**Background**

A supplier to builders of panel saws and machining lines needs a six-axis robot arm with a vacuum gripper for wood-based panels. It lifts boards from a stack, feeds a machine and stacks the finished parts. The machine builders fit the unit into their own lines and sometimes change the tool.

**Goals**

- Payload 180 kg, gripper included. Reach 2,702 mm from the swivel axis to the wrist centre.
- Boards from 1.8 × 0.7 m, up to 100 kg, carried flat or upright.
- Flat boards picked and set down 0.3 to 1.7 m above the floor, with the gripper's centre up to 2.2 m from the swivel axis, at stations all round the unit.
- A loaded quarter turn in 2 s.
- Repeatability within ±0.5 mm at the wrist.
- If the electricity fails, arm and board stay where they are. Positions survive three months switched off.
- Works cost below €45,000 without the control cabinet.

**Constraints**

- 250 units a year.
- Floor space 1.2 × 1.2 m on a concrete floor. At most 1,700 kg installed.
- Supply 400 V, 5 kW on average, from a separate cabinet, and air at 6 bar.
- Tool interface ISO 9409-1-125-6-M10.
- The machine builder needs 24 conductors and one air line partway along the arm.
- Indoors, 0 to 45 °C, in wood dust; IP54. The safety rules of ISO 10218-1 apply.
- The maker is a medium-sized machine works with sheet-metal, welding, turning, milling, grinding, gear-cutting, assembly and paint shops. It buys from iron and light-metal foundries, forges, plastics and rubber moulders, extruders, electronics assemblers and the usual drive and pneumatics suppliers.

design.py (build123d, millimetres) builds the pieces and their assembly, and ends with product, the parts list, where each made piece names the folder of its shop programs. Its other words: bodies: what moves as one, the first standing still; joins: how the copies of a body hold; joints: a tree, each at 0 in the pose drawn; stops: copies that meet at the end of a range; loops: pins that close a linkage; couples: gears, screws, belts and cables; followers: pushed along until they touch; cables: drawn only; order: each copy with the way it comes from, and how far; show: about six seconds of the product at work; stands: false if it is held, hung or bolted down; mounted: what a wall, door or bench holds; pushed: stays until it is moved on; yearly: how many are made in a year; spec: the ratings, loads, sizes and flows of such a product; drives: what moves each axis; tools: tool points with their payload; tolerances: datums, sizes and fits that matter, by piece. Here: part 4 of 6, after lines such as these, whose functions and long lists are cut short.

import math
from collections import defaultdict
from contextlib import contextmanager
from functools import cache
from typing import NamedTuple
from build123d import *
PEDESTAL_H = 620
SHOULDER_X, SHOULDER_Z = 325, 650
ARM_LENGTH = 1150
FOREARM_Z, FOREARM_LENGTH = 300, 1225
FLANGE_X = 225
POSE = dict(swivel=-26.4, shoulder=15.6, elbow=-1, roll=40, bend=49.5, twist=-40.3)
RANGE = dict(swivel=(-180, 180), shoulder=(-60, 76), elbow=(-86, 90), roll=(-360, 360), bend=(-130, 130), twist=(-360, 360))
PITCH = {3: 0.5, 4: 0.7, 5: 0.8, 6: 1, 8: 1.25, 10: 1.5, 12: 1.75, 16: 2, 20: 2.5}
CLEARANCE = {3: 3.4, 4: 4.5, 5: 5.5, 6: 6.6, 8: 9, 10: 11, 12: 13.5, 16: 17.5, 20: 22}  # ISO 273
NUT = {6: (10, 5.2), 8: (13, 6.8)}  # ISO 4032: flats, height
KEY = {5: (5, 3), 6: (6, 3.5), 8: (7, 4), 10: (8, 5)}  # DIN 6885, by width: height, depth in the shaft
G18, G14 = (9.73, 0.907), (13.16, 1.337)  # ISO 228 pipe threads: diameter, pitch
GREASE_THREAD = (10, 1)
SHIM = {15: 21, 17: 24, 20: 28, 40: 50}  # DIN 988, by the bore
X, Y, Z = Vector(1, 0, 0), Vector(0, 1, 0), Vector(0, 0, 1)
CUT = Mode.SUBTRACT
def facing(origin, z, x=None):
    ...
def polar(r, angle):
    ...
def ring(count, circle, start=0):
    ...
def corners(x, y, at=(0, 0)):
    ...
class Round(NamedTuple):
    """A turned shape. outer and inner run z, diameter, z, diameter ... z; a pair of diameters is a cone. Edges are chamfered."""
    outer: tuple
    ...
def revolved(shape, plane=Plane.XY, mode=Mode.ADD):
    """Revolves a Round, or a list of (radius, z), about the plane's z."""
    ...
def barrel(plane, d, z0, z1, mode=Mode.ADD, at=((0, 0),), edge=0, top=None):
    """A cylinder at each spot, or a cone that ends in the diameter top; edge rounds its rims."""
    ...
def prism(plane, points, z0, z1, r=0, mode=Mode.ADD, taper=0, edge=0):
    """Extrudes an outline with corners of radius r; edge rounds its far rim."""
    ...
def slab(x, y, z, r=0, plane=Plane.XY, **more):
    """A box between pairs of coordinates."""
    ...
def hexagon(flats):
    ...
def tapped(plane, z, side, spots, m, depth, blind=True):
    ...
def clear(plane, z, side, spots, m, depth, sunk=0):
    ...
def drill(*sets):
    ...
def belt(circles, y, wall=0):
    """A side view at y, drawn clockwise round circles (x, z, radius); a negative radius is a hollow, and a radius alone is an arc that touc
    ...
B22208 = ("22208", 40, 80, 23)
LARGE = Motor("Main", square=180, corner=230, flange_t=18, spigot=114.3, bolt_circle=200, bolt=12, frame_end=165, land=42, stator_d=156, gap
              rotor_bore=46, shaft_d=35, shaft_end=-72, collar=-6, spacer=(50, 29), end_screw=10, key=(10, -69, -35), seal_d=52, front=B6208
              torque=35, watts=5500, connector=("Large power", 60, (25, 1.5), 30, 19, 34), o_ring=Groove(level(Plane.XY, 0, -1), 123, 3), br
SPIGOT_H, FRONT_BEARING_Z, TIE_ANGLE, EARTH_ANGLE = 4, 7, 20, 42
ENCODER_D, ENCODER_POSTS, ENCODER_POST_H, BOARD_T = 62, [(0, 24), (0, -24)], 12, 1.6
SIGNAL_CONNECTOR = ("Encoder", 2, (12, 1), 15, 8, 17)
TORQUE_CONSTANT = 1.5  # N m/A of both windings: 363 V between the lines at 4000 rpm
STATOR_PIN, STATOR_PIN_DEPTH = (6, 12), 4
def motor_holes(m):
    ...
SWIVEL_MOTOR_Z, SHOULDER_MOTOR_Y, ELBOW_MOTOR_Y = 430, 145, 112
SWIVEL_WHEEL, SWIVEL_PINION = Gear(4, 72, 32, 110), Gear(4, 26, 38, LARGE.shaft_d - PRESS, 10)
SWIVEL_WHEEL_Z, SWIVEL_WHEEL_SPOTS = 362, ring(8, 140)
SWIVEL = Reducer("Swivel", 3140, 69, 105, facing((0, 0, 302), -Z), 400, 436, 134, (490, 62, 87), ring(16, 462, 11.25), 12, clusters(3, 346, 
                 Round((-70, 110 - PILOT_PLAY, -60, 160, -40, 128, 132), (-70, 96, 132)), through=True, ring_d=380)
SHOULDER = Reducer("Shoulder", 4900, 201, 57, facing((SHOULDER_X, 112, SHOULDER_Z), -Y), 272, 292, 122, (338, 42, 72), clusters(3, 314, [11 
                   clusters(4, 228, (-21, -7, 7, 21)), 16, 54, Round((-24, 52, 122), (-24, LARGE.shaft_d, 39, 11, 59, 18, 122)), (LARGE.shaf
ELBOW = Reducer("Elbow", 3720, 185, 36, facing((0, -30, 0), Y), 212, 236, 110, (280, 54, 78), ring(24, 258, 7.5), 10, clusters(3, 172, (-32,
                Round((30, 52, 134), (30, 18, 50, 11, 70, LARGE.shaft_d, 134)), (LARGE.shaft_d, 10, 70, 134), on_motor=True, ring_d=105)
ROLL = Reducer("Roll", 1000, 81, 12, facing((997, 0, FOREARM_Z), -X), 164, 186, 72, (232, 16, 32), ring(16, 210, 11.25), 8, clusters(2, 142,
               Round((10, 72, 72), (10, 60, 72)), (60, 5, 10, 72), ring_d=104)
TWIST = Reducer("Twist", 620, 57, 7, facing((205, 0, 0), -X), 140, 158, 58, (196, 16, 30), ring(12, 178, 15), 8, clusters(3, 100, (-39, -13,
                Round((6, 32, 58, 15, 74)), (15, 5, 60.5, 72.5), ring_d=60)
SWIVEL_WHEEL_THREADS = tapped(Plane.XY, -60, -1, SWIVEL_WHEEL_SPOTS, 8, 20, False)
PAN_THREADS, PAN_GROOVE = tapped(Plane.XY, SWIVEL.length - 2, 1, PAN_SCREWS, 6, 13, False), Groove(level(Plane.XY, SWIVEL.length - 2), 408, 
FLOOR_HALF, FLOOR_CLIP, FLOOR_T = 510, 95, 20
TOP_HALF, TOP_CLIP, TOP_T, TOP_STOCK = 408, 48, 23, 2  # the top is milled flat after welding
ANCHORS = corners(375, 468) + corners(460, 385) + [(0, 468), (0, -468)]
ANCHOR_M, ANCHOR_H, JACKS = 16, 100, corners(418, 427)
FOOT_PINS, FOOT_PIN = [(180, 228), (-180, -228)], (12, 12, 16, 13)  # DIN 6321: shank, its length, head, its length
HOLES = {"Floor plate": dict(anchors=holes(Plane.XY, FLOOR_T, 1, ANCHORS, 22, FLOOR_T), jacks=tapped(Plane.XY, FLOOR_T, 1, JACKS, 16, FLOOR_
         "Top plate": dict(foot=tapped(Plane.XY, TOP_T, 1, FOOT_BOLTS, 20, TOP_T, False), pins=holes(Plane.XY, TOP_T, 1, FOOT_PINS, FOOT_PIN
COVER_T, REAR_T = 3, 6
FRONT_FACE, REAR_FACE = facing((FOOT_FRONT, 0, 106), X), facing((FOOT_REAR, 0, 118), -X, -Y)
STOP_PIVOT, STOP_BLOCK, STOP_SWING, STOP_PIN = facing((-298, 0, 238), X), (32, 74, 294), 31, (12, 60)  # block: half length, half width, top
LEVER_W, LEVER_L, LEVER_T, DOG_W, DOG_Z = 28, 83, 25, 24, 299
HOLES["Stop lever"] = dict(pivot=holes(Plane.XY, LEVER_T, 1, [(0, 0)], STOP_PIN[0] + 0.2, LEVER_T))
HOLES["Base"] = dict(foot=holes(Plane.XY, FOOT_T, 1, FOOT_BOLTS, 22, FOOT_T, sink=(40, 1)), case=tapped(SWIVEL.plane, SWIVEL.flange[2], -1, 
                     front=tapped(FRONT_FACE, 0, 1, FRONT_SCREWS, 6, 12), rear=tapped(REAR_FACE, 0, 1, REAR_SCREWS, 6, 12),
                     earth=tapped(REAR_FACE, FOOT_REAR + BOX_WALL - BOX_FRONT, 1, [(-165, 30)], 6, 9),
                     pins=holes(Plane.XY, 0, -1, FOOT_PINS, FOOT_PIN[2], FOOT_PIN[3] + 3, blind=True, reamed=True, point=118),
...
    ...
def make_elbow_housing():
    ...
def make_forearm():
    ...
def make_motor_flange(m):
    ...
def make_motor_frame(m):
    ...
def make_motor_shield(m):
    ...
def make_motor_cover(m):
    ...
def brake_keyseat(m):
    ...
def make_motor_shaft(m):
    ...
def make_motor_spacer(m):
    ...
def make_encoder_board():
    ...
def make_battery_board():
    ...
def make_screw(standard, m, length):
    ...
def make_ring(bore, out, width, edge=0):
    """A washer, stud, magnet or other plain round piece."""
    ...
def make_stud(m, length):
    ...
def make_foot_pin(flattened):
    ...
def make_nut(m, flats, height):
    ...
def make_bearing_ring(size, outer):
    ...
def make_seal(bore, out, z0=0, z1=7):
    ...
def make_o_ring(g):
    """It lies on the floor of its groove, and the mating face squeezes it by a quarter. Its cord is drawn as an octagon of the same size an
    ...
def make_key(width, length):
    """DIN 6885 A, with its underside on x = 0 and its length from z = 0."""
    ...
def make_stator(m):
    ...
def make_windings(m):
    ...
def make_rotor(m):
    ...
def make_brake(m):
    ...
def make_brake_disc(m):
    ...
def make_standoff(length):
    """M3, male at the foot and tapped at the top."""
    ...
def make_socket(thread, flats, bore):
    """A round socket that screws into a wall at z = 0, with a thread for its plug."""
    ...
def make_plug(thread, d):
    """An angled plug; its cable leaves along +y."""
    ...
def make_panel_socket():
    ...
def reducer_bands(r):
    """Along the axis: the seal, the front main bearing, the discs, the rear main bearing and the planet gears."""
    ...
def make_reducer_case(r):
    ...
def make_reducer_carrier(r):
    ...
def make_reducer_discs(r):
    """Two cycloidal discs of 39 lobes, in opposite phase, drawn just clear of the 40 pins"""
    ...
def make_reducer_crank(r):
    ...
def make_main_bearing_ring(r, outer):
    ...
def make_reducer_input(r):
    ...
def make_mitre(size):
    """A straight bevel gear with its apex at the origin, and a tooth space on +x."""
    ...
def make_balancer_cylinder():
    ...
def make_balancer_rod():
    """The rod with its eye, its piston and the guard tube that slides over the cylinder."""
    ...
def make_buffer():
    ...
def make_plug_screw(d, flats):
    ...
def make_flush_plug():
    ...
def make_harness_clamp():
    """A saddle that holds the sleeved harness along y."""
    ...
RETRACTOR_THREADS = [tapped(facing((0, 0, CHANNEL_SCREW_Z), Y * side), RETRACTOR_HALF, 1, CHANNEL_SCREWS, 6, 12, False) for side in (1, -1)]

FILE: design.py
CARRIAGE_THREADS, GUIDE_THREADS = (tapped(Plane.XY, RING_PAD_Z, 1, [(x, y) for y, _ in RING_SCREWS], 8, 14, False) for x in TOP_RINGS_X)


def hood(x0, x1, wall=0, low=SLOT_Z[1]):
    """The crowned section of the retractor, from the height low up."""
    with BuildPart(mode=Mode.PRIVATE) as part:
        extrude(Rot(0, 0, 90) * belt(HOOD_SECTION, -x0, wall), x1 - x0, X)
        split(bisect_by=Plane.XY.offset(low))
    return part.part


def ring_pad(x0, x1, mode=Mode.ADD):
    slab((x0, x1), (-62, 62), (72, RING_PAD_Z), mode=mode)


def make_retractor():
    """The case, with a slot in each side for the carriage."""
    half = [(RETRACTOR_HALF - 7, 0), (RETRACTOR_HALF, 7), (RETRACTOR_HALF, SLOT_Z[1]), (RETRACTOR_HALF - 3, SLOT_Z[1]), (RETRACTOR_HALF - 3, SLOT_Z[1] + 4)]
    with BuildPart() as part:
        prism(ALONG_X, half + [(-y, z) for y, z in half[::-1]], 0, RETRACTOR_L)
        add(hood(0, CAP_L))
        slab((BAIL_X[0], BAIL_X[1] + RETRACTOR_STROKE), (-RETRACTOR_HALF, RETRACTOR_HALF), SLOT_Z, mode=CUT)
        slab((20, RETRACTOR_L - 20), (17 - RETRACTOR_HALF, RETRACTOR_HALF - 17), (0, SLOT_Z[0] - 4), mode=CUT)
        drill(*RETRACTOR_THREADS)
    return part.part


def make_retractor_track():
    """The return spring inside isn't drawn"""
    with BuildPart() as part:
        slab((BAIL_X[0], BAIL_X[1] + RETRACTOR_STROKE), (-TRACK_HALF, TRACK_HALF), SLOT_Z)
        slab((BAIL_X[0] + 6, BAIL_X[1] + RETRACTOR_STROKE - 6), (6 - TRACK_HALF, TRACK_HALF - 6), SLOT_Z, mode=CUT)
    return part.part


def make_retractor_carriage():
    """A bail over the cover, with a shoe in each slot."""
    with BuildPart() as part:
        add(hood(*BAIL_X, -13, SLOT_Z[0] + 0.2))
        ring_pad(*BAIL_X)
        add(hood(*BAIL_X, -5, SLOT_Z[1] - 0.2), mode=CUT)
        slab(BAIL_X, (-TRACK_HALF - 0.2, TRACK_HALF + 0.2), SLOT_Z, mode=CUT)
        drill(CARRIAGE_THREADS)
    return part.part


def make_retractor_cover():
    with BuildPart() as part:
        add(hood(CAP_L, RETRACTOR_L))
        add(hood(CAP_L, RETRACTOR_L, 3), mode=CUT)
        ring_pad(TOP_RINGS_X[1] - BAIL_W / 2, RETRACTOR_L, CUT)
    return part.part


def make_retractor_cap():
    with BuildPart() as part:
        add(hood(RETRACTOR_L, RETRACTOR_L + CAP_L, low=SLOT_Z[0]))
        ring_pad(TOP_RINGS_X[1] - BAIL_W / 2, RETRACTOR_L + CAP_L)
        barrel(ALONG_X, 10, RETRACTOR_L, RETRACTOR_L + CAP_L + 3, at=corners(RETRACTOR_HALF - 11, 10, (0, 46)))  # the heads of its screws
        drill(GUIDE_THREADS)
    return part.part


def make_main_socket():
    with BuildPart() as part:
        slab((-70, 70), (-21.5, 21.5), (0, 5), 4)
        slab((-60, 60), (-21, 21), (5, 29), 5)
        slab((-53, 53), (-17, 17), (-16, 0), 3)
        slab((-56, 56), (-17.5, 17.5), (14, 29), 3, mode=CUT)
        slab((-60, -55), (-3, 3), (14, 29))
        drill(clear(Plane.XY, 5, 1, corners(*MAIN_SOCKET_SCREWS), 4, 5))
    return part.part


def make_earth_lug(m):
    """A ring terminal on its serrated washer; the lead leaves along +x."""
    with BuildPart() as part:
        revolved(Round((0, 2 * m, 2), (0, m + 0.4, 2), 0))
        slab((0.7 * m, 2 * m), (-m / 2, m / 2), (1, 2))
        barrel(facing((0, 0, 0.5 + m / 2), X), m, 1.5 * m, 3.5 * m)
    return part.part


def make_bar_post(flats, length):
    with BuildPart() as part:
        prism(Plane.XY, hexagon(flats), -length, 0)
        barrel(Plane.XY, 6, -14, 0, CUT)
        barrel(Plane.XY, 6, -length, 14 - length, CUT)
    return part.part


BAR_SCREWS = clear(Plane.XY, -BAR_POST_L - BAR_T, -1, BAR_POSTS, 6, BAR_T)
GROMMET_SCREWS = clear(Plane.XY, GROMMET_T, 1, TUBE_SPOTS, 6, GROMMET_T)


def make_clamp_bar():
    """The two halves and their rubber jaws are drawn as one"""
    with BuildPart() as part:
        slab((-88, 88), (-61, 2), (-BAR_POST_L - BAR_T, -BAR_POST_L), 8)
        for run in RUNS.values():
            barrel(Plane.XY, run.d + 0.4, -BAR_POST_L - BAR_T, -BAR_POST_L, CUT, [(run.lane, BAR_ROW)])
        drill(BAR_SCREWS)
    return part.part


def make_tube_grommet():
    """The split frame and its rubber inserts are drawn as one"""
    with BuildPart() as part:
        revolved(Round((0, TUBE_FLANGE_D, GROMMET_T), edge=1))
        for run in RUNS.values():
            barrel(Plane.XY, run.d + 0.4, 0, GROMMET_T, CUT, [run.spot])
        drill(GROMMET_SCREWS)
    return part.part


def make_flange_plug():
    with BuildPart() as part:
        revolved(Round((-14, FLANGE_PLUG.d, 0, 25, 4)))
        prism(Plane.XY, hexagon(10), -3.5, 4, mode=CUT)
    return part.part


def make_battery():
    with BuildPart() as part:
        slab((-45, 45), (-17, 17), (0, 2), 3)
        for y in (-8, 8):
            barrel(facing((0, y, 9), X), 15.5, -27, 27, edge=1)
        drill(clear(Plane.XY, 2, 1, [(-38, 0), (38, 0)], 4, 2))
    return part.part


def make_slot_nut():
    """Its shoulders lie on z = 0, the slot runs along x."""
    with BuildPart() as part:
        prism(facing((0, 0, 0), X), [(-6.75, 0), (-6.75, -4), (-4.35, -6.4), (4.35, -6.4), (6.75, -4), (6.75, 0), (3.9, 0), (3.9, 1.2), (-3.9, 1.2), (-3.9, 0)], -11, 11)
        barrel(Plane.XY, 8, -7, 2, CUT)
    return part.part


def make_cable_clip():
    """Its foot is turned a quarter in the slot, which runs along x; z = 0 is the profile's face."""
    across = facing((0, 0, 0), X)
    with BuildPart() as part:
        prism(across, corners(14, 12, (0, 12)), -6, 6, 5)
        prism(across, corners(12, 10, (0, 12)), -6, 6, 3, CUT)
        barrel(Plane.XY, SLOT - 0.4, -SLOT_LIP, 0)
        slab((0.1 - SLOT / 2, SLOT / 2 - 0.1), (-6.5, 6.5), (-SLOT_LIP - 3, -SLOT_LIP))
    return part.part


def make_angle_bracket():
    with BuildPart() as part:
        prism(facing((0, 0, 0), -Y), [(0, 0), (39, 0), (39, 5), (5, 44), (0, 44)], -18, 18)
        slab((4, 50), (-15, 15), (4, 50), mode=CUT)
        drill(clear(Plane.XY, 4, 1, [(20, 0)], 8, 4), clear(facing((0, 0, 0), X), 4, 1, [(0, 26)], 8, 4))
    return part.part


def make_end_cap():
    with BuildPart() as part:
        prism(Plane.XY, corners(PROFILE / 2, PROFILE / 2), 0, 4, 3)
        barrel(Plane.XY, CORE_D - 0.12, -10, 0)
    return part.part


CUP_NECK, CUP_REACH = 38, CUP_LIP - BEAM_FRONT - HOLDER[2]


def make_cup(d):
    """The rubber of a ribbed flat cup; z = 0 is the holder's face."""
    r, neck = d / 2, 0.2 * d
    with BuildPart() as part:
        revolved([(8, CUP_NECK), (neck - 3, CUP_NECK), (neck, CUP_NECK + 4), (neck + 2, CUP_REACH - 0.32 * d), (0.62 * r, CUP_REACH - 0.2 * d), (r, CUP_REACH - 2), (r, CUP_REACH), (r - 3, CUP_REACH),
                  (neck + 3, CUP_REACH - 0.17 * d), (8, CUP_REACH - 0.17 * d)])
        for k in range(18):
            prism(facing((0, 0, 0), Vector(*polar(1, 20 * k - 90)), Vector(*polar(1, 20 * k))), [(neck + 5, CUP_REACH - 0.17 * d), (r - 9, CUP_REACH - 4.6), (r - 9, CUP_REACH - 2.4), (neck + 5, CUP_REACH - 0.17 * d + 2.4)], -0.5, 0.5)
    return part.part


def make_cup_insert(d):
    z = CUP_REACH - 0.17 * d
    with BuildPart() as part:
        revolved(Round((z, 0.4 * d, z + 4), (z, 8, z + 4), 1))
        barrel(Plane.XY, 0.07 * d, z + 3, z + 7, at=ring(8, 0.28 * d))
    return part.part


def make_cup_stem(d):
    with BuildPart() as part:
        revolved(Round((-8, G14[0], 0, 14, CUP_NECK - 7, 26, CUP_NECK, 16, CUP_REACH - 0.17 * d), (-8, 7, CUP_REACH - 0.17 * d)))
        for z in (0, 14):
            prism(Plane.XY, hexagon(22), z, z + 8)
        barrel(Plane.XY, 7, 0, 30, CUT)
    return part.part


def make_ejector():
    """A compact ejector with valves, vacuum switch and display; it hangs under z = 0. Those of a stack share one air gallery."""
    deep, wide, high = EJECTOR
    with BuildPart() as part:
        slab((-deep / 2, deep / 2), (-wide / 2, wide / 2), (-high, 0), 3)
        slab((deep / 2 - 1, deep / 2 + 1), (-16, 22), (5 - high, -5), mode=CUT)
        for (x, out), d in ((EJECTOR_PLUG, 14), (EJECTOR_INLET, 13)):
            revolved(Round((0, d, out), edge=1.5), facing((x, 1 - wide / 2, -high / 2), -Y))
        for x in EJECTOR_OUTLETS:
            revolved(Round((0, 13, 16), (6, 8.1, 16)), facing((x, wide / 2 - 1, -high / 2), Y))
        drill(clear(Plane.XY, 0, 1, EJECTOR_SCREWS, 4, high))
    return part.part


VALVE_THREADS = tapped(Plane.XY, 0, -1, [(y, 0) for y in BOX_SCREWS_Y], 6, 10, False)
# Where the lines leave the valve terminal: supply, lead, the two sides of the foam gripper's cylinder, and the five stacks of ejectors
VALVE_INLET, VALVE_PLUG = facing((122, 0, 58), X), facing((-82, -4, 24), -Z)
CYLINDER_PORTS, STACK_PORTS = [facing((x, -14, 74), -Y) for x in (-8, 24)], [facing((-136, -32, 66), -Y), *(facing((122, 0, 7 + 12 * k), X) for k in range(4))]


def make_valve_terminal():
    """A flat air distributor with one valve at its end; z = 0 lies on its strip."""
    with BuildPart() as part:
        slab((-58, 114), (-8, 10), (0, 84))
        slab((-106, -58), (-20, 10), (42, 92), 2)
        barrel(facing((0, -4, STACK_PORTS[0].origin.Z), -X), 12, 100, 144)
        for port, d, length in ((VALVE_INLET, 16, 10), (VALVE_PLUG, 14, 20), (STACK_PORTS[0], 14, 32), *((port, 11, 10) for port in CYLINDER_PORTS + STACK_PORTS[1:])):
            barrel(port, d, -length, 0)
        barrel(Plane.XY, 8, 80, 96, at=[(-76, 0), (80, 0)])  # the manual override and the pressure pin
        drill(VALVE_THREADS)
    return part.part


BOX_THREADS = tapped(facing((RAILS_BACK - BOX_STRIP.t, 0, 0), X), 0, 1, [(y, z) for z in BOX_STRIPS_Z for y in BOX_SCREWS_Y], 6, 10, False)


def make_terminal_box():
    x, y, z = (RAILS_BACK - BOX_STRIP.t - 95, RAILS_BACK - BOX_STRIP.t), (BOX_SCREWS_Y[0] - 22, BOX_SCREWS_Y[1] + 22), (BOX_STRIPS_Z[1] - 24, BOX_STRIPS_Z[0] + 60)
    with BuildPart() as part:
        prism(ALONG_X, corners((y[1] - y[0]) / 2, (z[1] - z[0]) / 2, (sum(y) / 2, sum(z) / 2)), *x, 10)
        slab((x[0] + 3, x[1] - 12), (y[0] + 5, y[1] - 5), (z[0] + 5, z[1] - 5), mode=CUT)
        barrel(Plane.XY, 22, z[1], z[1] + 24, at=[(x[0] + 50, k) for k in GLANDS_Y])
        barrel(Plane.XY, 14, z[1] - 6, z[1] + 24, CUT, [(x[0] + 50, k) for k in GLANDS_Y])
        drill(BOX_THREADS)
    return part.part


NODE_Z = BOX_STRIPS_Z[0] + 10


def make_fieldbus_node():
    """The module on the box's floor; the leads end in its row of terminals"""
    floor = RAILS_BACK - BOX_STRIP.t - 12
    with BuildPart() as part:
        slab((floor - 48, floor), (GLANDS_Y[0] - 14, GLANDS_Y[3] + 14), (NODE_Z - 100, NODE_Z - 12), 2)
        slab((floor - 42, floor - 24), (GLANDS_Y[0] - 10, GLANDS_Y[3] + 10), (NODE_Z - 12, NODE_Z))
    return part.part


DUCT_THREADS = tapped(ALONG_X, RAILS_FRONT, 1, [(DUCT_Y, BEAMS_Z[k] + PROFILE / 2 + 26) for k in DUCT_BEAMS], 8, 12, False)


def make_duct():
    with BuildPart() as part:
        slab((RAILS_FRONT - 36, RAILS_FRONT), (DUCT_Y - 16, DUCT_Y + 16), DUCT_Z)
        slab((RAILS_FRONT - 34.5, RAILS_FRONT - 1.5), (DUCT_Y - 14.5, DUCT_Y + 14.5), DUCT_Z, mode=CUT)
        free = [z for z in range(DUCT_Z[0] + 25, DUCT_Z[1] - 20, 32) if all(abs(z - spot[1]) > 22 for spot in DUCT_THREADS.spots)]
        add([Solid.make_box(4, 6, 14 - 7 * (k % 2), Plane((RAILS_FRONT - 3, DUCT_Y - 3, z))) for k, z in enumerate(free)], mode=CUT)
        barrel(ALONG_X, 12, RAILS_FRONT - 12, RAILS_FRONT - 1, at=DUCT_THREADS.spots)
        drill(DUCT_THREADS)
    return part.part


FOAM_REACH, FOAM_T, FOAM_BODY_T, GUIDES, SLITS = CUP_LIP - BEAM_FRONT, 10, 20, [(-23, 0), (23, 0)], (-13, 13)
POST_AT = FOAM_POST_Y - FOAM_AT[0], BEAMS_Z[0] + FOAM_SCREW_Z - FOAM_AT[1]
FOAM_THREADS = tapped(Plane.XY, -FOAM_OUTRIGGER.t, 1, [(POST_AT[0] + x, POST_AT[1]) for _, x in FOAM_SCREWS], 8, 14, False)
FOAM_PORT, LIFT_PORTS = facing((-FOAM_SIZE[0] / 2 - 17, 0, FOAM_REACH - FOAM_T - FOAM_BODY_T / 2), -X), [facing((POST_AT[0] - 44, -96, -20), -X), facing((-30, 0, -32), -X)]


def make_area_gripper():
    """The suction plate on its guided cylinder and post. The cylinder is drawn run out, as one piece"""
    body_z = FOAM_REACH - FOAM_T - FOAM_BODY_T
    with BuildPart() as part:
        slab((POST_AT[0] - 30, POST_AT[0] + 30), (POST_AT[1] - 13, -16), (-35, -FOAM_OUTRIGGER.t))
        slab((POST_AT[0] - 30, 30), (-22, -4), (-35, 50), 2)
        revolved(Round((-56, 16, -46, 25, 56, 10, body_z), edge=0))
        barrel(Plane.XY, 18, -12, 56, at=GUIDES)
        barrel(Plane.XY, 10, 56, body_z, at=GUIDES)
        prism(Plane.XY, corners(FOAM_SIZE[0] / 2 + 1, FOAM_SIZE[1] / 2 + 1), body_z, FOAM_REACH - FOAM_T, 3)
        for port, d, bore in ((FOAM_PORT, 13, 8.1), *((port, 12, 6.1) for port in LIFT_PORTS)):
            revolved(Round((-20, d, 0), (-12, bore, 0), 0), port)
        for x in SLITS:
            slab((x - 1.5, x + 1.5), (4 - FOAM_SIZE[1] / 2, FOAM_SIZE[1] / 2 - 4), (body_z + 6, FOAM_REACH), mode=CUT)
        barrel(FOAM_PORT, 6, FOAM_PORT.origin.X - SLITS[1] - 4, 0, CUT)
        drill(FOAM_THREADS)
    return part.part


def make_foam_pad():
    with BuildPart() as part:
        prism(Plane.XY, corners(FOAM_SIZE[0] / 2, FOAM_SIZE[1] / 2), FOAM_REACH - FOAM_T, FOAM_REACH, 2)
        for x in SLITS:
            slab((x - 1.5, x + 1.5), (4 - FOAM_SIZE[1] / 2, FOAM_SIZE[1] / 2 - 4), (FOAM_REACH - FOAM_T, FOAM_REACH), mode=CUT)
    return part.part


# ================================================================ the robot, in the order in which it is put together
BASE = Pos(0, 0, PEDESTAL_H) * Rot(0, 0, -90)
TURRET = BASE * Rot(0, 0, POSE["swivel"])
ARM = TURRET * Pos(SHOULDER_X, 0, SHOULDER_Z) * Rot(0, POSE["shoulder"], 0)
UPPER = ARM * Pos(0, 0, ARM_LENGTH) * Rot(0, -POSE["elbow"], 0)
WRIST = UPPER * Pos(FOREARM_LENGTH, 0, FOREARM_Z) * Rot(POSE["roll"], 0, 0)
TILT = WRIST * Rot(0, POSE["bend"], 0)
TOOL = TILT * Pos(FLANGE_X, 0, 0) * Rot(POSE["twist"], 0, 0)

BLUE, NAVY, BLACK, CUP_BLUE, HOSE_BLUE = "#2c69b8 paint", "#323f7c paint", "black paint", "#35468f plastic", "#323a72 plastic"
# The foundry heat-treats the elbow housing, the forearm and the tilting housing to T6 before they are machined.
IRON, CAST_ALU, STEEL, ALU, SHEET_ALU, GEAR_STEEL, SHAFT_STEEL = "ductile iron", "aluminium A356", "mild steel S235", "aluminium 6061-T6", "aluminium 5052-H32", "case-hardening steel 16MnCr5", "alloy steel 42CrMo4"
PIECES, SHAPES, PLACES, BODIES, JOINS, JOINTS, COUPLES, STEPS = {}, {}, defaultdict(list), defaultdict(list), [], [], [], [[]]
MOTORS, STOPS = {}, []


def made(name, material, finish, make, *sizes):
    PIECES[name], SHAPES[name] = {"folder": name.lower().replace(" ", "_"), "material": material, "finish": finish}, (make, sizes)
    return name


def bought(name, sold_as, finish, make, *sizes, **facts):
    PIECES[name], SHAPES[name] = {"bought": sold_as, "finish": finish, **facts}, (make, sizes)
    return name


def copies(name):
    make, sizes = SHAPES[name]
    shape = make(*sizes)
    return [place * shape for place in PLACES[name]]


def way(place, direction=Z):
    return (place * Pos(direction)).position - place.position


def copy(name, on, *places):
    first = len(PLACES[name]) + 1
    PLACES[name] += places
    names = [f"{name}-{first + k}" for k in range(len(places))]
    BODIES[on] += names
    return names


def put(names, side=None, travel=0, **more):
    STEPS[-1].append({"put": names, **({"from": list(side), "travel": travel} if side else {}), **more})
    return names


def fit(name, on, place, side=None, travel=0):
    """One copy, brought in from that side of its own frame."""
    return put(copy(name, on, place), side and way(place, side), travel)[0]


@contextmanager
def group(name, side=None, travel=0):
    STEPS.append([])
    yield
    steps = STEPS.pop()
    STEPS[-1].append({"group": name, "steps": steps})
    put(["@" + name], side, travel)


def join(kind, *pairs):
    JOINS.extend([a, b, kind] for a, b in pairs)


def male(d, pitch, z0, z1):
    return {"male": True, "d": d, "pitch": pitch, "from": [0, 0, z0], "to": [0, 0, z1]}


def female(d, pitch, z0, z1):
    return {**male(d, pitch, z0, z1), "male": False}


def put_round(names, side, travel, sets):
    """Copies that stand round something go in set by set."""
    for k in range(sets):
        put(names[k::sets], side, travel)


def screws(on, frame, pattern, m, length, finish="blackened steel", standard="ISO4762", lift=0, sets=1, travel=0, lock=False):
    """Screws that turn with a shaft, or clamp less than their diameter, are locked."""
    kind = {"ISO4762": "cap screw", "ISO7380": "button screw", "ISO4017": "hexagon bolt"}[standard]
    grip = lift + (0 if pattern.pitch else pattern.depth - pattern.sink[1])
    name = bought(f"{'Painted ' + kind if finish == BLUE else kind.capitalize()} M{m}x{length}" + ", thread lock" * (lock or 0 < grip < m), f"{standard} M{m}x{length}", finish, make_screw, standard, m, length)
    places = [frame * s for s in pattern.seats(lift)]
    put_round(copy(name, on, *places), way(places[0]), travel or length + pattern.sink[1] + 10, sets)


def washers(on, frame, pattern, name, sold_as, bore, out, t, sets=1):
    places = [frame * s for s in pattern.seats()]
    put_round(copy(bought(name, sold_as, "zinc steel", make_ring, bore, out, t, material="steel"), on, *places), way(places[0]), 20, sets)


def nuts(on, frame, pattern, m):
    """Nuts behind the sheet that these holes go through."""
    places = [frame * s * Rot(180, 0, 0) for s in pattern.seats(-pattern.depth)]
    put(copy(bought(f"Nut M{m}", f"ISO4032 M{m}", "zinc steel", make_nut, m, *NUT[m]), on, *places), way(places[0]), 12)

def shim(on, place, t, side, travel, bore=20):
    """Shims set the bevel gears' backlash; their thickness is chosen at assembly, and drawn at its mean."""
    name = f"Shim pack {t}" if bore == 20 else f"Shim pack {bore}x{t}"
    fit(bought(name, f"shim rings DIN 988 {bore} x {SHIM[bore]}, pack of {t} mm", "steel", make_ring, bore + 0.1, SHIM[bore], t, material="steel"), on, place, side, travel)


def earth(on, frame, pattern, turn=0, travel=20):
    """A lug on a screw of its own; gives the place where its lead starts."""
    place, m = frame * pattern.seats()[0] * Rot(0, 0, turn), pattern.d
    fit(bought(f"Earth lug M{m}", f"ring terminal M{m}, with serrated washer", "nickel", make_earth_lug, m, material="copper"), on, place, Z, travel)
    screws(on, frame, pattern, m, 8, "zinc steel", lift=2, travel=travel)
    return place * facing((3.5 * m, 0, 0.5 + m / 2), X).location


def bearing(size, place, inner_on, outer_on, side, travel, shaft=None, housing=None):
    number, bore, out, width = size
    sold_as = f"{'spherical roller' if len(number) == 5 else 'deep groove ball'} bearing {number}-2RS, {bore} x {out} x {width}"
    grams = round((out ** 2 - bore ** 2) * width * 0.0042)
    rings = [copy(bought(f"Bearing {number} {word} ring", sold_as, "steel", make_bearing_ring, size, outer, material="bearing steel", grams=round(grams * share)), on, place)[0]
             for word, outer, share, on in (("inner", False, 0.3, inner_on), ("outer", True, 0.7, outer_on))]
    put(rings, way(place, side), travel)
    join("press", *[(r, seat_) for r, seat_ in zip(rings, (shaft, housing)) if seat_])
    return rings


def key(on, shaft, d, width, z0, z1):
    name = bought(f"Key {width}x{z1 - z0:g}", f"parallel key DIN 6885 A {width} x {KEY[width][0]} x {z1 - z0:g}", "steel", make_key, width, z1 - z0, material="steel C45")
    return fit(name, on, shaft * Pos(d / 2 - KEY[width][1], 0, z0), X, 15)


def hinge(name, on, moves, place, axis=Z, **more):
    JOINTS.append({"name": name, "type": "hinge", "on": on, "moves": moves, "at": list(place.position), "axis": list(way(place, axis)), **more})


def axis(name, on, moves, place, direction):
    hinge(name, on, moves, place, direction, range=[round(end - POSE[name], 1) for end in RANGE[name]])


def couple(follows, drive, ratio, a, b, **more):
    COUPLES.append({"follows": follows, "drive": drive, "ratio": ratio, "between": [a, b], **more})


def grease_plugs(on, frame, pattern):
    name = bought("Grease plug", "hexagon screw plug DIN 910 M10x1", BLUE, make_plug_screw, 10, 13, material="steel", threads=[male(*GREASE_THREAD, 0, -8)])
    put(copy(name, on, *[frame * s for s in pattern.seats()]), way(frame * pattern.seats()[0]), 20)


def flush_plugs(on, frame, pattern):
    name = bought("Flush grease plug", "socket pipe plug DIN 906 M10x1", "zinc steel", make_flush_plug, material="steel", threads=[male(*GREASE_THREAD, 0, -7)])
    put(copy(name, on, *[frame * s for s in pattern.seats(-0.5)]), way(frame * pattern.seats()[0]), 20)


def o_ring(name, g, on, frame, travel):
    ring_ = bought(name + " O-ring", f"O-ring {g.circle - g.cord:.0f} x {g.cord:g}, NBR", "black rubber", make_o_ring, g, material="rubber NBR")
    fit(ring_, on, frame, g.face.z_dir, travel)


def board_on_posts(name, on, frame, posts, board, travel=30):
    post = bought("Board standoff", f"hexagon standoff M3 x {ENCODER_POST_H}, male and female", "brass", make_standoff, ENCODER_POST_H, material="brass",
                  threads=[male(3, 0.5, 0, -6), female(3, 0.5, ENCODER_POST_H, ENCODER_POST_H - 7)])
    put(copy(post, on, *[frame * s for s in posts.seats()]), way(frame * posts.seats()[0]), 20)
    fitted = put(copy(name, on, board), way(frame * posts.seats()[0]), travel)[0]
    screws(on, frame, posts, 3, 6, lift=ENCODER_POST_H + BOARD_T)
    return fitted


def pinion_stack(m, on, shaft_at, name, pinion_z):
    """Spacers set the pinion off the shaft's shoulder, and the end screw clamps them all."""
    z, (washer_d, washer_t, length) = m.collar, (45, 4, 25) if m is LARGE else (30, 2.5, 12)
    while z > m.shaft_end:
        if z - GEARS[name].width == pinion_z:
            pinion = fit(name, on, shaft_at * Pos(0, 0, z := pinion_z), -Z, 80)
        else:
            fit(made(f"{m.name} motor spacer", "steel C45", "steel", make_motor_spacer, m), on, shaft_at * Pos(0, 0, z := z - m.spacer[1]), -Z, 80)
    sizes = CLEARANCE[m.end_screw], washer_d, washer_t
    fit(bought(f"{m.name} pinion washer", "end washer {} x {} x {}".format(*sizes), "steel", make_ring, *sizes, material="steel"), on, shaft_at * Pos(0, 0, z - washer_t), -Z, 20)
    screws(on, shaft_at, motor_holes(m)["shaft_end"], m.end_screw, length, "zinc steel", "ISO7380", lift=m.shaft_end - z + washer_t, lock=True)
    return pinion


def motor(m, name, on, at, spin=0, pinion=None, pinion_z=0, leads=90):
    """Builds a servo motor on the bench, and screws it to its seat."""
    turning, shaft_at, drilled, word = f"{name} rotor", at * Rot(0, 0, spin), motor_holes(m), f"{m.name} motor"
    length = m.stack[1] - m.stack[0]
    windings = f"frameless servo motor {m.stator_d} x {length}, {m.watts / 1000:g} kW, 400 V, {m.torque:g} N m at {m.torque / TORQUE_CONSTANT:.0f} A, 4000 rpm at most, with thermistor"
    held = f"spring-applied brake {m.brake[3]} N m, 24 V, bore {m.brake[2]}"
    with group(word + " for " + name, way(at), 120):
        flange = fit(made(word + " flange", ALU, BLACK, make_motor_flange, m), on, at)
        seal = bought(word + " seal", f"rotary shaft seal {m.front[1]} x {m.seal_d} x 7, NBR", "black rubber", make_seal, m.front[1], m.seal_d, material="rubber NBR")
        join("press", (fit(seal, on, at * Pos(0, 0, -SPIGOT_H), -Z, 15), flange))
        with group(turning, way(at), 120):
            shaft = fit(made(word + " shaft", SHAFT_STEEL, "steel", make_motor_shaft, m), turning, shaft_at)
            bearing(m.front, at * Pos(0, 0, FRONT_BEARING_Z), turning, on, -Z, 110, shaft)
            rotor = fit(bought(word + " rotor", windings, "nickel", make_rotor, m, material="steel with neodymium magnets", grams=round((m.gap_d ** 2 - m.rotor_bore ** 2) * length * 0.0056)), turning, shaft_at, Z, 200)
            join("glue", (rotor, shaft))
            bearing(m.rear, at * Pos(0, 0, m.rear_z()), turning, on, Z, 80, shaft)
        with group(name + " stator", way(at), 230):
            frame = fit(made(word + " frame", "aluminium 6063-T6", BLACK, make_motor_frame, m), on, at)
            iron = round((m.stator_d ** 2 - m.gap_d ** 2) * length * 0.004)
            stator = put(copy(bought(word + " stator", windings, "steel", make_stator, m, material="laminated silicon steel", grams=iron), on, at)
                         + copy(bought(word + " windings", windings, "copper", make_windings, m, material="copper, potted", grams=round(0.55 * iron)), on, at), way(at), 160)[0]
            pin = bought("Stator pin", "ISO2338 {}x{}".format(*STATOR_PIN), "steel", make_ring, 0, *STATOR_PIN)  # it holds the stator when heat has eased the shrink fit
            join("press", (stator, frame), (fit(pin, on, at * drilled["pin"].seats(m.stator_d / 2 - STATOR_PIN_DEPTH - m.square / 2)[0], Z, 25), frame))
        screws(on, at, drilled["ties"], m.tie, 20 if m is LARGE else 16, travel=80)
        fit(made(word + " shield", ALU, BLACK, make_motor_shield, m), on, at, Z, 80)
        lug = earth(on, at, drilled["earth"], EARTH_ANGLE - 90)
        key(turning, shaft_at, m.brake[2], *brake_keyseat(m))
        mass = round(m.brake[0] ** 2 * m.brake[1] * 0.005)
        put(copy(bought(word + " brake", held, "blackened steel", make_brake, m, material="steel", grams=mass, threads=drilled["posts"].threads()), on, at)
            + copy(bought(word + " brake disc", held, "steel", make_brake_disc, m, material="steel with friction lining", grams=round(0.15 * mass)), turning, shaft_at), way(at), 60)
        screws(on, at, drilled["brake_body"], m.tie, 40 if m is LARGE else 35)
        magnet = fit(bought("Encoder magnet", "diametric disc magnet 6 x 3, N35H", "nickel", make_ring, 0, 6, 3, material="neodymium magnet", grams=0.6), turning, shaft_at * Pos(0, 0, m.brake_end() + 7), Z, 15)
        join("glue", (magnet, shaft))
        board_on_posts(made("Encoder board", "FR4", "green", make_encoder_board), on, at, drilled["posts"], at * Pos(0, 0, m.brake_end() + ENCODER_POST_H + BOARD_T) * Rot(0, 180, 0))
        # The sockets go into the cover on the bench. The leads are plugged into their backs with the cover held over the motor, and their slack is laid round brake and board.
        sockets, plugs = {"Encoder": (SIGNAL_CONNECTOR, drilled["signal"]), "Power": (m.connector, drilled["power"])}, {}
        sold_as = lambda use, amps: f"motor connector, 8 poles, 630 V {amps} A" if use == "Power" else "encoder connector M12, 8 poles, keyed"
        with group(name + " motor cover", way(at), 90):
            fit(made(word + " cover", CAST_ALU, BLACK, make_motor_cover, m), on, at)
            for use, ((kind, amps, thread, flats, bore, _), port) in sockets.items():
                socket = bought(kind + " socket", sold_as(use, amps) + ", turnable socket with a plug-in back", "nickel", make_socket, thread[0], flats, bore, material="brass", threads=[male(*thread, 0, -5), male(*thread, 15, 4)])
                fit(socket, on, at * port.seats()[0], Z, 20)
        screws(on, at, drilled["cover"], m.tie, 30 if m is LARGE else 25, travel=110)
        for use, ((kind, amps, thread, _, _, d), port) in sockets.items():
            seat_ = at * port.seats()[0] * Rot(0, 0, leads)
            fit(bought(kind + " plug", sold_as(use, amps) + ", angled plug", "black plastic", make_plug, thread[0], d, material="zinc", grams=3 * d, threads=[female(*thread, 6, 15.5)]), on, seat_, Z, 25)
            plugs[use] = seat_ * facing((0, 1.7 * d, 19 + d / 2), Y).location
        o_ring(word, m.o_ring, on, at, 90)
        key(turning, shaft_at, m.shaft_d, *m.key)
        if pinion:
            pinion = pinion_stack(m, turning, shaft_at, pinion, pinion_z)
            join("press", (pinion, shaft))
    screws(on, at, drilled["bolts"], m.bolt, 35 if m is LARGE else 25)
    hinge(turning, on, turning, at)
    MOTORS[name] = dict(size=m, at=at, on=on, by=[stator, rotor], shaft=shaft, pinion=pinion, plugs=plugs, lug=lug)


def reducer(r, case, carrier, input_on, input_at, side, travel):
    """case, carrier: the body that each is screwed to, and its place there."""
    sold_as = f"cycloidal reducer {r.torque} N m, {r.ratio}:1, with two angular contact main bearings"
    (seal, front, _, rear, _), case_threads = reducer_bands(r), r.case_holes() if r.case_tapped else r is SWIVEL and PAN_THREADS
    part = lambda word, finish, share, make, *sizes, **facts: bought(f"{r.name} reducer {word}", sold_as, finish, make, *sizes, **{"material": "hardened steel", **({"grams": round(r.kg * 1000 * share)} if share else {}), **facts})
    parts = (copy(part("case", BLUE if r in (SWIVEL, ROLL, TWIST) else "steel", 0.28, make_reducer_case, r, **({"threads": case_threads.threads()} if case_threads else {})), *case)
             + copy(part("input", "steel", 0, make_reducer_input, r, **({"threads": SWIVEL_WHEEL_THREADS.threads()} if r is SWIVEL else {})), input_on, input_at)
             + copy(part("carrier", "steel", 0.36, make_reducer_carrier, r, **({} if r.through else {"threads": r.carrier_holes().threads()})), *carrier)
             + copy(part("discs", "steel", 0, make_reducer_discs, r), *carrier)
             + copy(part("crankshaft", "steel", 0, make_reducer_crank, r), carrier[0], *[carrier[1] * Pos(x, y) for x, y in ring(3, 2 * r.crank_r())])
             + copy(part("seal", "black rubber", 0, make_seal, 0.93 * r.carrier_d, r.carrier_d + 0.6, *seal, material="rubber FKM"), *case))
    for word, outer, (on, place) in (("inner", False, carrier), ("outer", True, case)):
        parts += copy(part(f"main bearing {word} ring", "steel", 0, make_main_bearing_ring, r, outer), on, place * Pos(0, 0, front[0]), place * Pos(0, 0, rear[1] - front[1] + front[0]))
    with group(f"{r.name.lower()} reducer with its O-rings", side, travel):
        put(parts)
        o_ring(r.name + " case", r.case_groove(), *case, 160)
        o_ring(r.name + " carrier", r.carrier_groove(), *carrier, 90)
    return parts


def gear(name):
    return made(name, GEAR_STEEL, "steel", make_gear, name)


def mitre(size, word):
    return bought(f"{word} bevel gear", f"matched bevel gear set, module {2 * size.pitch_r / size.teeth:g}, {size.teeth} and {size.teeth} teeth, lapped", "steel", make_mitre, size, material="case-hardened steel")


def meshing(size, place, mate):
    """The turn about its axis that sets a bevel gear's teeth into the spaces of its mate."""
    contact, pitch = Pos(place.position + way(place) + way(mate)), 360 / size.teeth
    here, there = (math.degrees(math.atan2(p.Y, p.X)) for p in ((frame.inverse() * contact).position for frame in (place, mate)))
    return (here + there - pitch / 2) % pitch


def turned(name, material, finish):
    return made(name, material, finish, make_turned, name)


def plate(name, material, finish):
    return made(name, material, finish, make_plate, name)


def gasket(name, place):
    """Gives the place of the cover that lies on it."""
    fit(bought(name, f"gasket cut from NBR sheet {GASKET_T} mm, 50 Shore A", "black rubber", make_plate, name, material="rubber NBR"), "ground", place, Z, 30)
    return place * Pos(0, 0, GASKET_T)


def bracket(name, material, finish):
    return made(name, material, finish, make_bracket, name)


def harness_clamp(on, place, length=10):
    fit(bought("Harness clamp", f"saddle clamp for sleeved harness {HARNESS_D}", "zinc steel", make_harness_clamp, material="steel"), on, place, Z, 80)
    screws(on, place, clear(Plane.XY, 4, 1, CLAMP_SCREWS, 6, 4), 6, length, "zinc steel")


def spacer(name, flats, length):
    return bought(name, f"hexagon spacer {flats} x {length}, M6 at both ends", "zinc steel", make_bar_post, flats, length, material="steel", threads=[female(6, 1, 0, -14), female(6, 1, -length, 14 - length)])


def guard(name, on, clamp, frame, pattern):
    """pattern: the holes of the plate that carries the clamp."""
    put(copy(spacer("Guard spacer", 10, GUARD_GAP), on, *[clamp * Pos(x, y, GUARD_GAP) for x, y in GUARD_SCREWS]), way(clamp), 20)
    screws(on, frame, pattern, 6, 16, "zinc steel", "ISO7380")
    fit(plate(name, STEEL, "zinc steel"), on, clamp * Pos(0, 0, GUARD_GAP), Z, 20)
    screws(on, clamp * Pos(0, 0, GUARD_GAP), HOLES[name]["spacers"], 6, 12, "zinc steel", "ISO7380")


# Grease rooms are closed by lip seals, sealed bearings and O-rings, and each has an inlet and an outlet. The flat joints of the base's foot, wrist covers, motor plate, forearm flange, seal carrier, cable tube and
# motor housings, the gear sleeve's seat in the wrist body, and the threads of plugs, sockets, motor and foot bolts, take liquid sealant, which isn't drawn

# ---------------------------------------------------------------- pedestal
FLOOR = Rot(0, 0, -90)
floor_plate = fit(plate("Floor plate", STEEL, NAVY), "ground", FLOOR)
halves = [fit(bracket("Column half", STEEL, NAVY), "ground", FLOOR * Pos(0, 0, FLOOR_T) * Rot(0, 0, a), Z, 600) for a in (0, 180)]
top_plate = fit(plate("Top plate", STEEL, NAVY), "ground", BASE * Pos(0, 0, -TOP_T), Z, 50)
join("weld", halves, *[(h, p) for h in halves for p in (floor_plate, top_plate)])  # MAG, fillets of 7 all round
drain = bought("Drain plug", "breather drain plug M20x1.5 with sintered filter, IP66", "nickel", make_plug_screw, 20, 24, material="brass", threads=[male(20, 1.5, 0, -8)])  # drawn as one with its filter
for a in (0, 180):
    fit(drain, "ground", FLOOR * Pos(0, 0, FLOOR_T) * Rot(0, 0, a) * HOLES["Column half"]["drain"].seats()[0], Z, 30)
for k, (x, y) in enumerate(FOOT_PINS):  # a round and a flattened pin set the robot on the pedestal
    pin = bought(("Round", "Flattened")[k] + " foot pin", f"locating pin DIN 6321 {'BC'[k]} {FOOT_PIN[2]} x {FOOT_PIN[3]}", "steel", make_foot_pin, k, material="hardened steel")
    join("press", (fit(pin, "ground", BASE * Pos(x, y) * Rot(0, 0, math.degrees(math.atan2(y, x))), Z, 30), top_plate))
anchors = [FLOOR * Pos(x, y) for x, y in ANCHORS]  # the studs go on into resin anchors, and are drawn from the floor up
studs = put(copy(bought("Anchor stud", f"ROD M{ANCHOR_M}x{ANCHOR_H}", "zinc steel", make_stud, ANCHOR_M, ANCHOR_H), "ground", *[a * Pos(0, 0, ANCHOR_H) for a in anchors]), Z, 40)
put(copy(bought("Anchor washer", "large washer ISO 7093 M16", "zinc steel", make_ring, 17, 50, 3, material="steel"), "ground", *[a * Pos(0, 0, FLOOR_T) for a in anchors]), Z, 100)
put(copy(bought("Anchor nut", "ISO4032 M16", "zinc steel", make_nut, 16, 24, 14.8), "ground", *[a * Pos(0, 0, FLOOR_T + 3) for a in anchors]), Z, 100)
screws("ground", FLOOR, HOLES["Floor plate"]["jacks"], 16, 45, "zinc steel", "ISO4017", lift=25)

# ---------------------------------------------------------------- axis 1: base and turret
SWIVEL_RATIO = SWIVEL.ratio * SWIVEL_WHEEL.teeth / SWIVEL_PINION.teeth
with group("base and turret", Z, 100):
    base = fit(made("Base", IRON, BLUE, make_base), "ground", BASE)
    LEVER_AT = BASE * STOP_PIVOT.location
    lever = put(copy(plate("Stop lever", "structural steel S355", BLACK), "stop lever", LEVER_AT * Rot(0, 0, STOP_SWING) * Pos(0, 0, -LEVER_T / 2)), Z, 100)[0]
    pin = bought("Stop pin", "ISO2338 {}x{}".format(*STOP_PIN), "steel", make_ring, 0, *STOP_PIN)
    join("press", (fit(pin, "ground", LEVER_AT * Pos(0, 0, -STOP_PIN[1] / 2), -Z, 70), base))
    unit = reducer(SWIVEL, ("ground", BASE * SWIVEL.plane.location), ("turret", TURRET * SWIVEL.plane.location), "swivel centre", TURRET * SWIVEL.plane.location, Z, 150)
    screws("ground", BASE * SWIVEL.plane.location, SWIVEL.case_holes(), 12, 45, BLUE)
    swivel_wheel = fit(gear("Swivel wheel"), "swivel centre", TURRET * Pos(0, 0, SWIVEL_WHEEL_Z), Z, 50)
    screws("swivel centre", TURRET * Pos(0, 0, SWIVEL_WHEEL_Z), HOLES["Swivel wheel"]["hub"], 8, 40, lock=True)
    tube_seal = bought("Tube seal", f"rotary shaft seal {TUBE_D} x {SWIVEL_WHEEL.bore} x 12, FKM", "black rubber", make_seal, TUBE_D, SWIVEL_WHEEL.bore, 0, 12, material="rubber FKM")
    join("press", (fit(tube_seal, "swivel centre", TURRET * Pos(0, 0, SWIVEL_WHEEL_Z + SWIVEL_WHEEL.width - 13), Z, 30), swivel_wheel))
    fit(made("Turret", IRON, BLUE, make_turret), "turret", TURRET, Z, 150)
    screws("turret", TURRET * SWIVEL.plane.location, SWIVEL.carrier_holes(), 16, 160)
    o_ring("Pan", PAN_GROOVE, "ground", BASE * SWIVEL.plane.location, 200)
    with group("grease pan", -Z, 200):
        pan = fit(made("Grease pan", CAST_ALU, "cast aluminium", make_grease_pan), "ground", BASE)
        join("press", (fit(tube_seal, "ground", BASE * Pos(0, 0, PAN_SEAL_Z), Z, 30), pan))
        grease_plugs("ground", BASE, HOLES["Grease pan"]["drain"])  # reached behind the front cover
    screws("ground", BASE, HOLES["Grease pan"]["rim"], 6, 40, travel=200)
put_round(copy(bought("Foot washer", "ISO7089 M20", "zinc steel", make_ring, 21, 37, 3), "ground", *[BASE * s for s in HOLES["Base"]["foot"].seats()]), Z, 20, 4)
screws("ground", BASE, HOLES["Base"]["foot"], 20, 70, lift=3, sets=4)
fit(turned("Cable tube", "steel C45", "blackened steel"), "turret", TURRET, Z, 280)
GROMMET_AT = TURRET * Pos(0, 0, HUMP_Z + TUBE_FLANGE_T)
fit(bought("Tube grommet", "split cable entry frame with rubber grommets and strain relief, nine lines", BLACK, make_tube_grommet, material="aluminium", grams=300), "turret", GROMMET_AT, Z, 30)
screws("turret", GROMMET_AT, GROMMET_SCREWS, 6, 30, lock=True)
for port in ("grease", "inlet"):
    grease_plugs("turret", TURRET, HOLES["Turret"][port])
motor(LARGE, "swivel", "turret", TURRET * SWIVEL_MOTOR.location, 180 + 180 / SWIVEL_PINION.teeth, gear("Swivel pinion"), LARGE.collar - LARGE.spacer[1] - SWIVEL_PINION.width)
axis("swivel", "ground", "turret", TURRET * Pos(0, 0, TURRET_Z), Z)
hinge("swivel stop", "ground", "stop lever", LEVER_AT, range=[-2 * STOP_SWING, 0])
STOPS += [{"joint": "swivel stop", "at": at, "between": [lever, base]} for at in (-2 * STOP_SWING, 0)]
hinge("swivel centre", "turret", "swivel centre", TURRET * Pos(0, 0, TURRET_Z))
couple("swivel centre", "swivel", SWIVEL.ratio, unit[1], unit[2], unit=True)
couple("swivel rotor", "swivel centre", -SWIVEL_WHEEL.teeth / SWIVEL_PINION.teeth, MOTORS["swivel"]["pinion"], swivel_wheel)

FRONT = gasket("Front gasket", BASE * FRONT_FACE.location)
fit(plate("Front cover", STEEL, BLUE), "ground", FRONT, Z, 30)
screws("ground", FRONT, HOLES["Front cover"]["rim"], 6, 12, BLUE, "ISO7380")
REAR = gasket("Connector gasket", BASE * REAR_FACE.location)
EARTH_LUGS = [earth("ground", BASE, HOLES["Base"]["earth"])]

with group("connector plate", way(REAR), 220):
    rear_plate, drilled = fit(plate("Connector plate", STEEL, BLUE), "ground", REAR), HOLES["Connector plate"]
    socket_at = REAR * Pos(*MAIN_SOCKET_AT, REAR_T)
    fit(bought("Main socket", "heavy-duty connector size 24B, 500 V: 9 poles of 60 A, 9 of 25 A, 50 signal poles and earth, keyed", "grey paint", make_main_socket, material="aluminium", grams=420), "ground", socket_at, Z, 30)
    screws("ground", socket_at, clear(Plane.XY, 5, 1, corners(*MAIN_SOCKET_SCREWS), 4, 5), 4, 10)
    panel_nut = bought("Panel nut", "panel nut M20x1.5", "nickel", make_nut, 20, 24, 4, material="brass", threads=[female(20, 1.5, 0, 4)])
    user_socket = bought("User socket", "circular connector, 24 poles and earth, keyed, with cap", "black plastic", make_panel_socket, material="zinc", grams=45, threads=[male(20, 1.5, 0, -22)])
    air_socket = bought("Air coupling", f"bulkhead air coupling for a line of {AIR_D}, panel thread M20x1.5, with cap", "#c4283c plastic", make_panel_socket, material="brass", grams=60, threads=[male(20, 1.5, 0, -22)])
    for name, spot in zip((user_socket, air_socket) * 2, drilled["ports"].spots):
        fit(name, "ground", REAR * Pos(*spot, REAR_T), Z, 40)
        fit(panel_nut, "ground", REAR * Pos(*spot, -4), -Z, 30)
    EARTH_LUGS.append(earth("ground", REAR, drilled["earth"]))
    post = spacer("Bar post", 13, BAR_POST_L)
    put(copy(post, "ground", *[REAR * Pos(*spot) for spot in BAR_POSTS]), way(REAR, -Z), 20)
    screws("ground", REAR, drilled["posts"], 6, 16, BLUE, "ISO7380", lock=True)
    fit(bought("Clamp bar", "split cable clamp bar with rubber jaws, nine lines", "anodised aluminium", make_clamp_bar, material="aluminium", grams=400), "ground", REAR, -Z, 20)
    screws("ground", REAR, BAR_SCREWS, 6, 30)
screws("ground", REAR, drilled["rim"], 6, 16, BLUE, "ISO7380", lock=True)
HATCH = gasket("Hatch gasket", REAR * Pos(*HATCH_AT, REAR_T))
with group("battery hatch", way(HATCH), 60):
    fit(plate("Battery hatch", STEEL, BLUE), "ground", HATCH)
    BATTERY_BOARD_PLACE = HATCH * Pos(*BATTERY_BOARD_AT, -ENCODER_POST_H) * Rot(180, 0, 0)
    board_on_posts(made("Battery board", "FR4", "green", make_battery_board), "ground", HATCH, HOLES["Battery hatch"]["board"], BATTERY_BOARD_PLACE)
    battery_at = HATCH * Pos(*BATTERY_AT) * Rot(180, 0, 0)
    fit(bought("Encoder battery", "lithium thionyl chloride pack 3.6 V 5.2 Ah in its holder, with fuse and plug", "#6a3d9a plastic", make_battery, material="PA6", grams=48), "ground", battery_at, Z, 30)
    screws("ground", battery_at, clear(Plane.XY, 2, 1, [(-38, 0), (38, 0)], 4, 2), 4, 6)
screws("ground", HATCH, HOLES["Battery hatch"]["rim"], 4, 12)

# ---------------------------------------------------------------- axis 2: lower arm and balancer
shoulder_at = TURRET * SHOULDER_MOTOR.location
unit = reducer(SHOULDER, ("lower arm", ARM * ON_ARM.location), ("turret", TURRET * SHOULDER.plane.location), "shoulder rotor", shoulder_at * Pos(0, 0, SHOULDER.plane.origin.Y - SHOULDER_MOTOR_Y) * Rot(180, 0, 0), way(TURRET, -Y), 400)
screws("turret", TURRET, HOLES["Turret"]["shoulder"], 16, 60)
motor(LARGE, "shoulder", "turret", shoulder_at, leads=-90)
INPUT_SCREW = clear(Plane.XY, LARGE.shaft_end - 20, -1, [(0, 0)], LARGE.end_screw, 20)
screws("shoulder rotor", shoulder_at, INPUT_SCREW, LARGE.end_screw, 40, travel=160, lock=True)
with group("lower arm", way(ARM, -Y), 420):
    lower_arm = fit(made("Lower arm", IRON, BLUE, make_lower_arm), "lower arm", ARM)
    buffer = bought("Stop buffer", f"polyurethane buffer {BUFFER_D} x {BUFFER_H}, 95 Shore A, M{BUFFER_M} stud", "black rubber", make_buffer, material="rubber", threads=[male(BUFFER_M, PITCH[BUFFER_M], 0, -12)])
    for face in BUFFER_FACES:
        put(copy(buffer, "lower arm", *[ARM * face.location * Pos(*spot) for spot in BUFFER_SPOTS]), way(ARM * face.location), 20)
screws("lower arm", ARM, HOLES["Lower arm"]["shoulder"], 12, 110, BLUE)
grease_plugs("lower arm", ARM, HOLES["Lower arm"]["grease"])
axis("shoulder", "turret", "lower arm", ARM * Pos(0, SHOULDER.flange[1], 0), Y)
couple("shoulder rotor", "shoulder", SHOULDER.ratio, unit[1], unit[0], unit=True)

HIGH, LOW = ARM * HIGH_PIN_FACE.location, TURRET * LOW_PIN_FACE.location
pins = [fit(turned("Balancer pin", SHAFT_STEEL, "steel"), on, place, Z, 80) for on, place in (("lower arm", HIGH), ("turret", LOW))]
join("press", (pins[0], lower_arm), (pins[1], "Turret-1"))
for on, place in (("lower arm", HIGH), ("turret", LOW)):
    screws(on, place, HOLES["Balancer pin"]["flange"], 6, 16, BLUE, "ISO7380")
STROKE_WAY = (LOW.position - HIGH.position).normalized()
EYES = {"balancer cylinder": Plane(HIGH.position, STROKE_WAY, way(HIGH)).location, "balancer rod": Plane(LOW.position, -STROKE_WAY, way(HIGH)).location}
# At full reach it is closed and pushes with 25 kN on an arm of 260: 6.5 of the 10.2 kN m that weight and payload ask, which leaves 3.7 to the shoulder's drive.
gas_spring = "nitrogen gas spring balancer, 20.5 kN open and 25 kN closed, stroke 260, with eyes and rod guard"
eyes = put([copy(bought(on.capitalize(), gas_spring, BLUE, make, material="steel", grams=grams, threads=EYE_THREADS.threads()), on, EYES[on])[0]
            for on, make, grams in (("balancer cylinder", make_balancer_cylinder, 16000), ("balancer rod", make_balancer_rod, 14000))], way(HIGH), 250)
for (on, place), pin, eye, pin_on in zip(EYES.items(), pins, eyes, ("lower arm", "turret")):
    bearing(B22208, place * Pos(0, 0, EYE_BEARING_Z), pin_on, on, Z, 60, pin)
    fit(bought("Pin washer", "end washer 13.5 x 50 x 5", "steel", make_ring, 13.5, 50, 5, material="steel"), pin_on, place * Pos(0, 0, BEARING_END), Z, 40)
    screws(pin_on, place, HOLES["Balancer pin"]["end"], 12, 25, lift=5.5)
    fit(turned("Eye cap", "steel C45", BLUE), on, place, Z, 40)
    screws(on, place, HOLES["Eye cap"]["rim"], 6, 20, BLUE, "ISO7380")
hinge("balancer swing", "lower arm", "balancer cylinder", HIGH * Pos(0, 0, BALANCER_Z))
JOINTS.append({"name": "balancer stroke", "type": "slide", "on": "balancer cylinder", "moves": "balancer rod", "at": list((HIGH * Pos(0, 0, BALANCER_Z)).position + STROKE_WAY * CYLINDER_END), "axis": list(STROKE_WAY)})

# ---------------------------------------------------------------- axis 3: elbow
elbow_at = UPPER * ELBOW_MOTOR.location
with group("elbow", way(UPPER, Y), 450):
    elbow_housing = fit(made("Elbow housing", CAST_ALU, BLUE, make_elbow_housing), "upper arm", UPPER)
    unit = reducer(ELBOW, ("upper arm", UPPER * ELBOW.plane.location), ("lower arm", ARM * AT_HEAD.location), "elbow rotor", elbow_at * Pos(0, 0, ELBOW.plane.origin.Y - ELBOW_MOTOR_Y), way(UPPER, -Y), 260)
    screws("upper arm", UPPER * ELBOW.plane.location, ELBOW.case_holes(), 10, 45)
    grease_plugs("upper arm", UPPER, HOLES["Elbow housing"]["grease"])
    motor(LARGE, "elbow", "upper arm", elbow_at)
    screws("elbow rotor", elbow_at, INPUT_SCREW, LARGE.end_screw, 40, travel=100, lock=True)
screws("lower arm", ARM, HOLES["Lower arm"]["elbow"], 12, 70, BLUE)
flush_plugs("lower arm", ARM, HOLES["Lower arm"]["outlet"])
axis("elbow", "lower arm", "upper arm", UPPER * Pos(0, ELBOW_Y, 0), -Y)
couple("elbow rotor", "elbow", ELBOW.ratio, unit[1], unit[2], unit=True)

# ---------------------------------------------------------------- axis 4: forearm and the three nested shafts
SHAFTS = UPPER * FOREARM_AXIS.location
flush_plugs("upper arm", UPPER, HOLES["Elbow housing"]["clamping"])  # these and the sealed 6013 and 6808 close the gear box
fit(made("Forearm", CAST_ALU, BLUE, make_forearm), "upper arm", SHAFTS, Z, 40)
screws("upper arm", SHAFTS, HOLES["Forearm"]["flange"], 10, 40, BLUE)
for port in ("inlet", "outlet"):
    flush_plugs("upper arm", SHAFTS, HOLES["Forearm"][port])
with group("seal carrier", way(SHAFTS), 90):
    carrier = fit(turned("Seal carrier", ALU, "aluminium"), "upper arm", SHAFTS)
    seal = bought("Roll shaft seal", "rotary shaft seal {} x {} x {}, FKM".format(*ROLL_SEAL), "black rubber", make_seal, *ROLL_SEAL[:2], 0, ROLL_SEAL[2], material="rubber FKM")
    join("press", (fit(seal, "upper arm", SHAFTS * Pos(0, 0, CARRIER_X + 3), Z, 30), carrier))
screws("upper arm", SHAFTS, HOLES["Seal carrier"]["rim"], 6, 25, travel=100)
roll_unit = reducer(ROLL, ("upper arm", UPPER * ROLL.plane.location), ("wrist", WRIST * AT_ROLL.location), "roll shaft", UPPER * ROLL.plane.location, way(SHAFTS), 90)
screws("upper arm", UPPER * ROLL.plane.location, ROLL.case_holes(), 8, 35, BLUE)
AT_CENTRE = SHAFTS * Pos(0, 0, FOREARM_LENGTH) * Rot(180, 0, 0)
# The twist shaft is timed by whole teeth of its wheel, so that the teeth of the three wheels stay in line for the pinions to pass.
TWIST_TURN = min((360 * k / WRIST_WHEELS["twist"].teeth for k in range(WRIST_WHEELS["twist"].teeth // 2)),
                 key=lambda turn: abs(math.remainder(turn + meshing(SMALL_MITRE, AT_CENTRE, TILT * ALONG_Y.location), 360 / SMALL_MITRE.teeth)))
SHAFT_AT, SHAFT_OF = {"Roll shaft": SHAFTS, "Bend shaft": SHAFTS, "Twist shaft": SHAFTS * Rot(0, 0, TWIST_TURN)}, {}


def wrist_shaft(name, material):
    SHAFT_OF[name] = fit(turned(name, material, "steel"), name.lower(), SHAFT_AT[name])
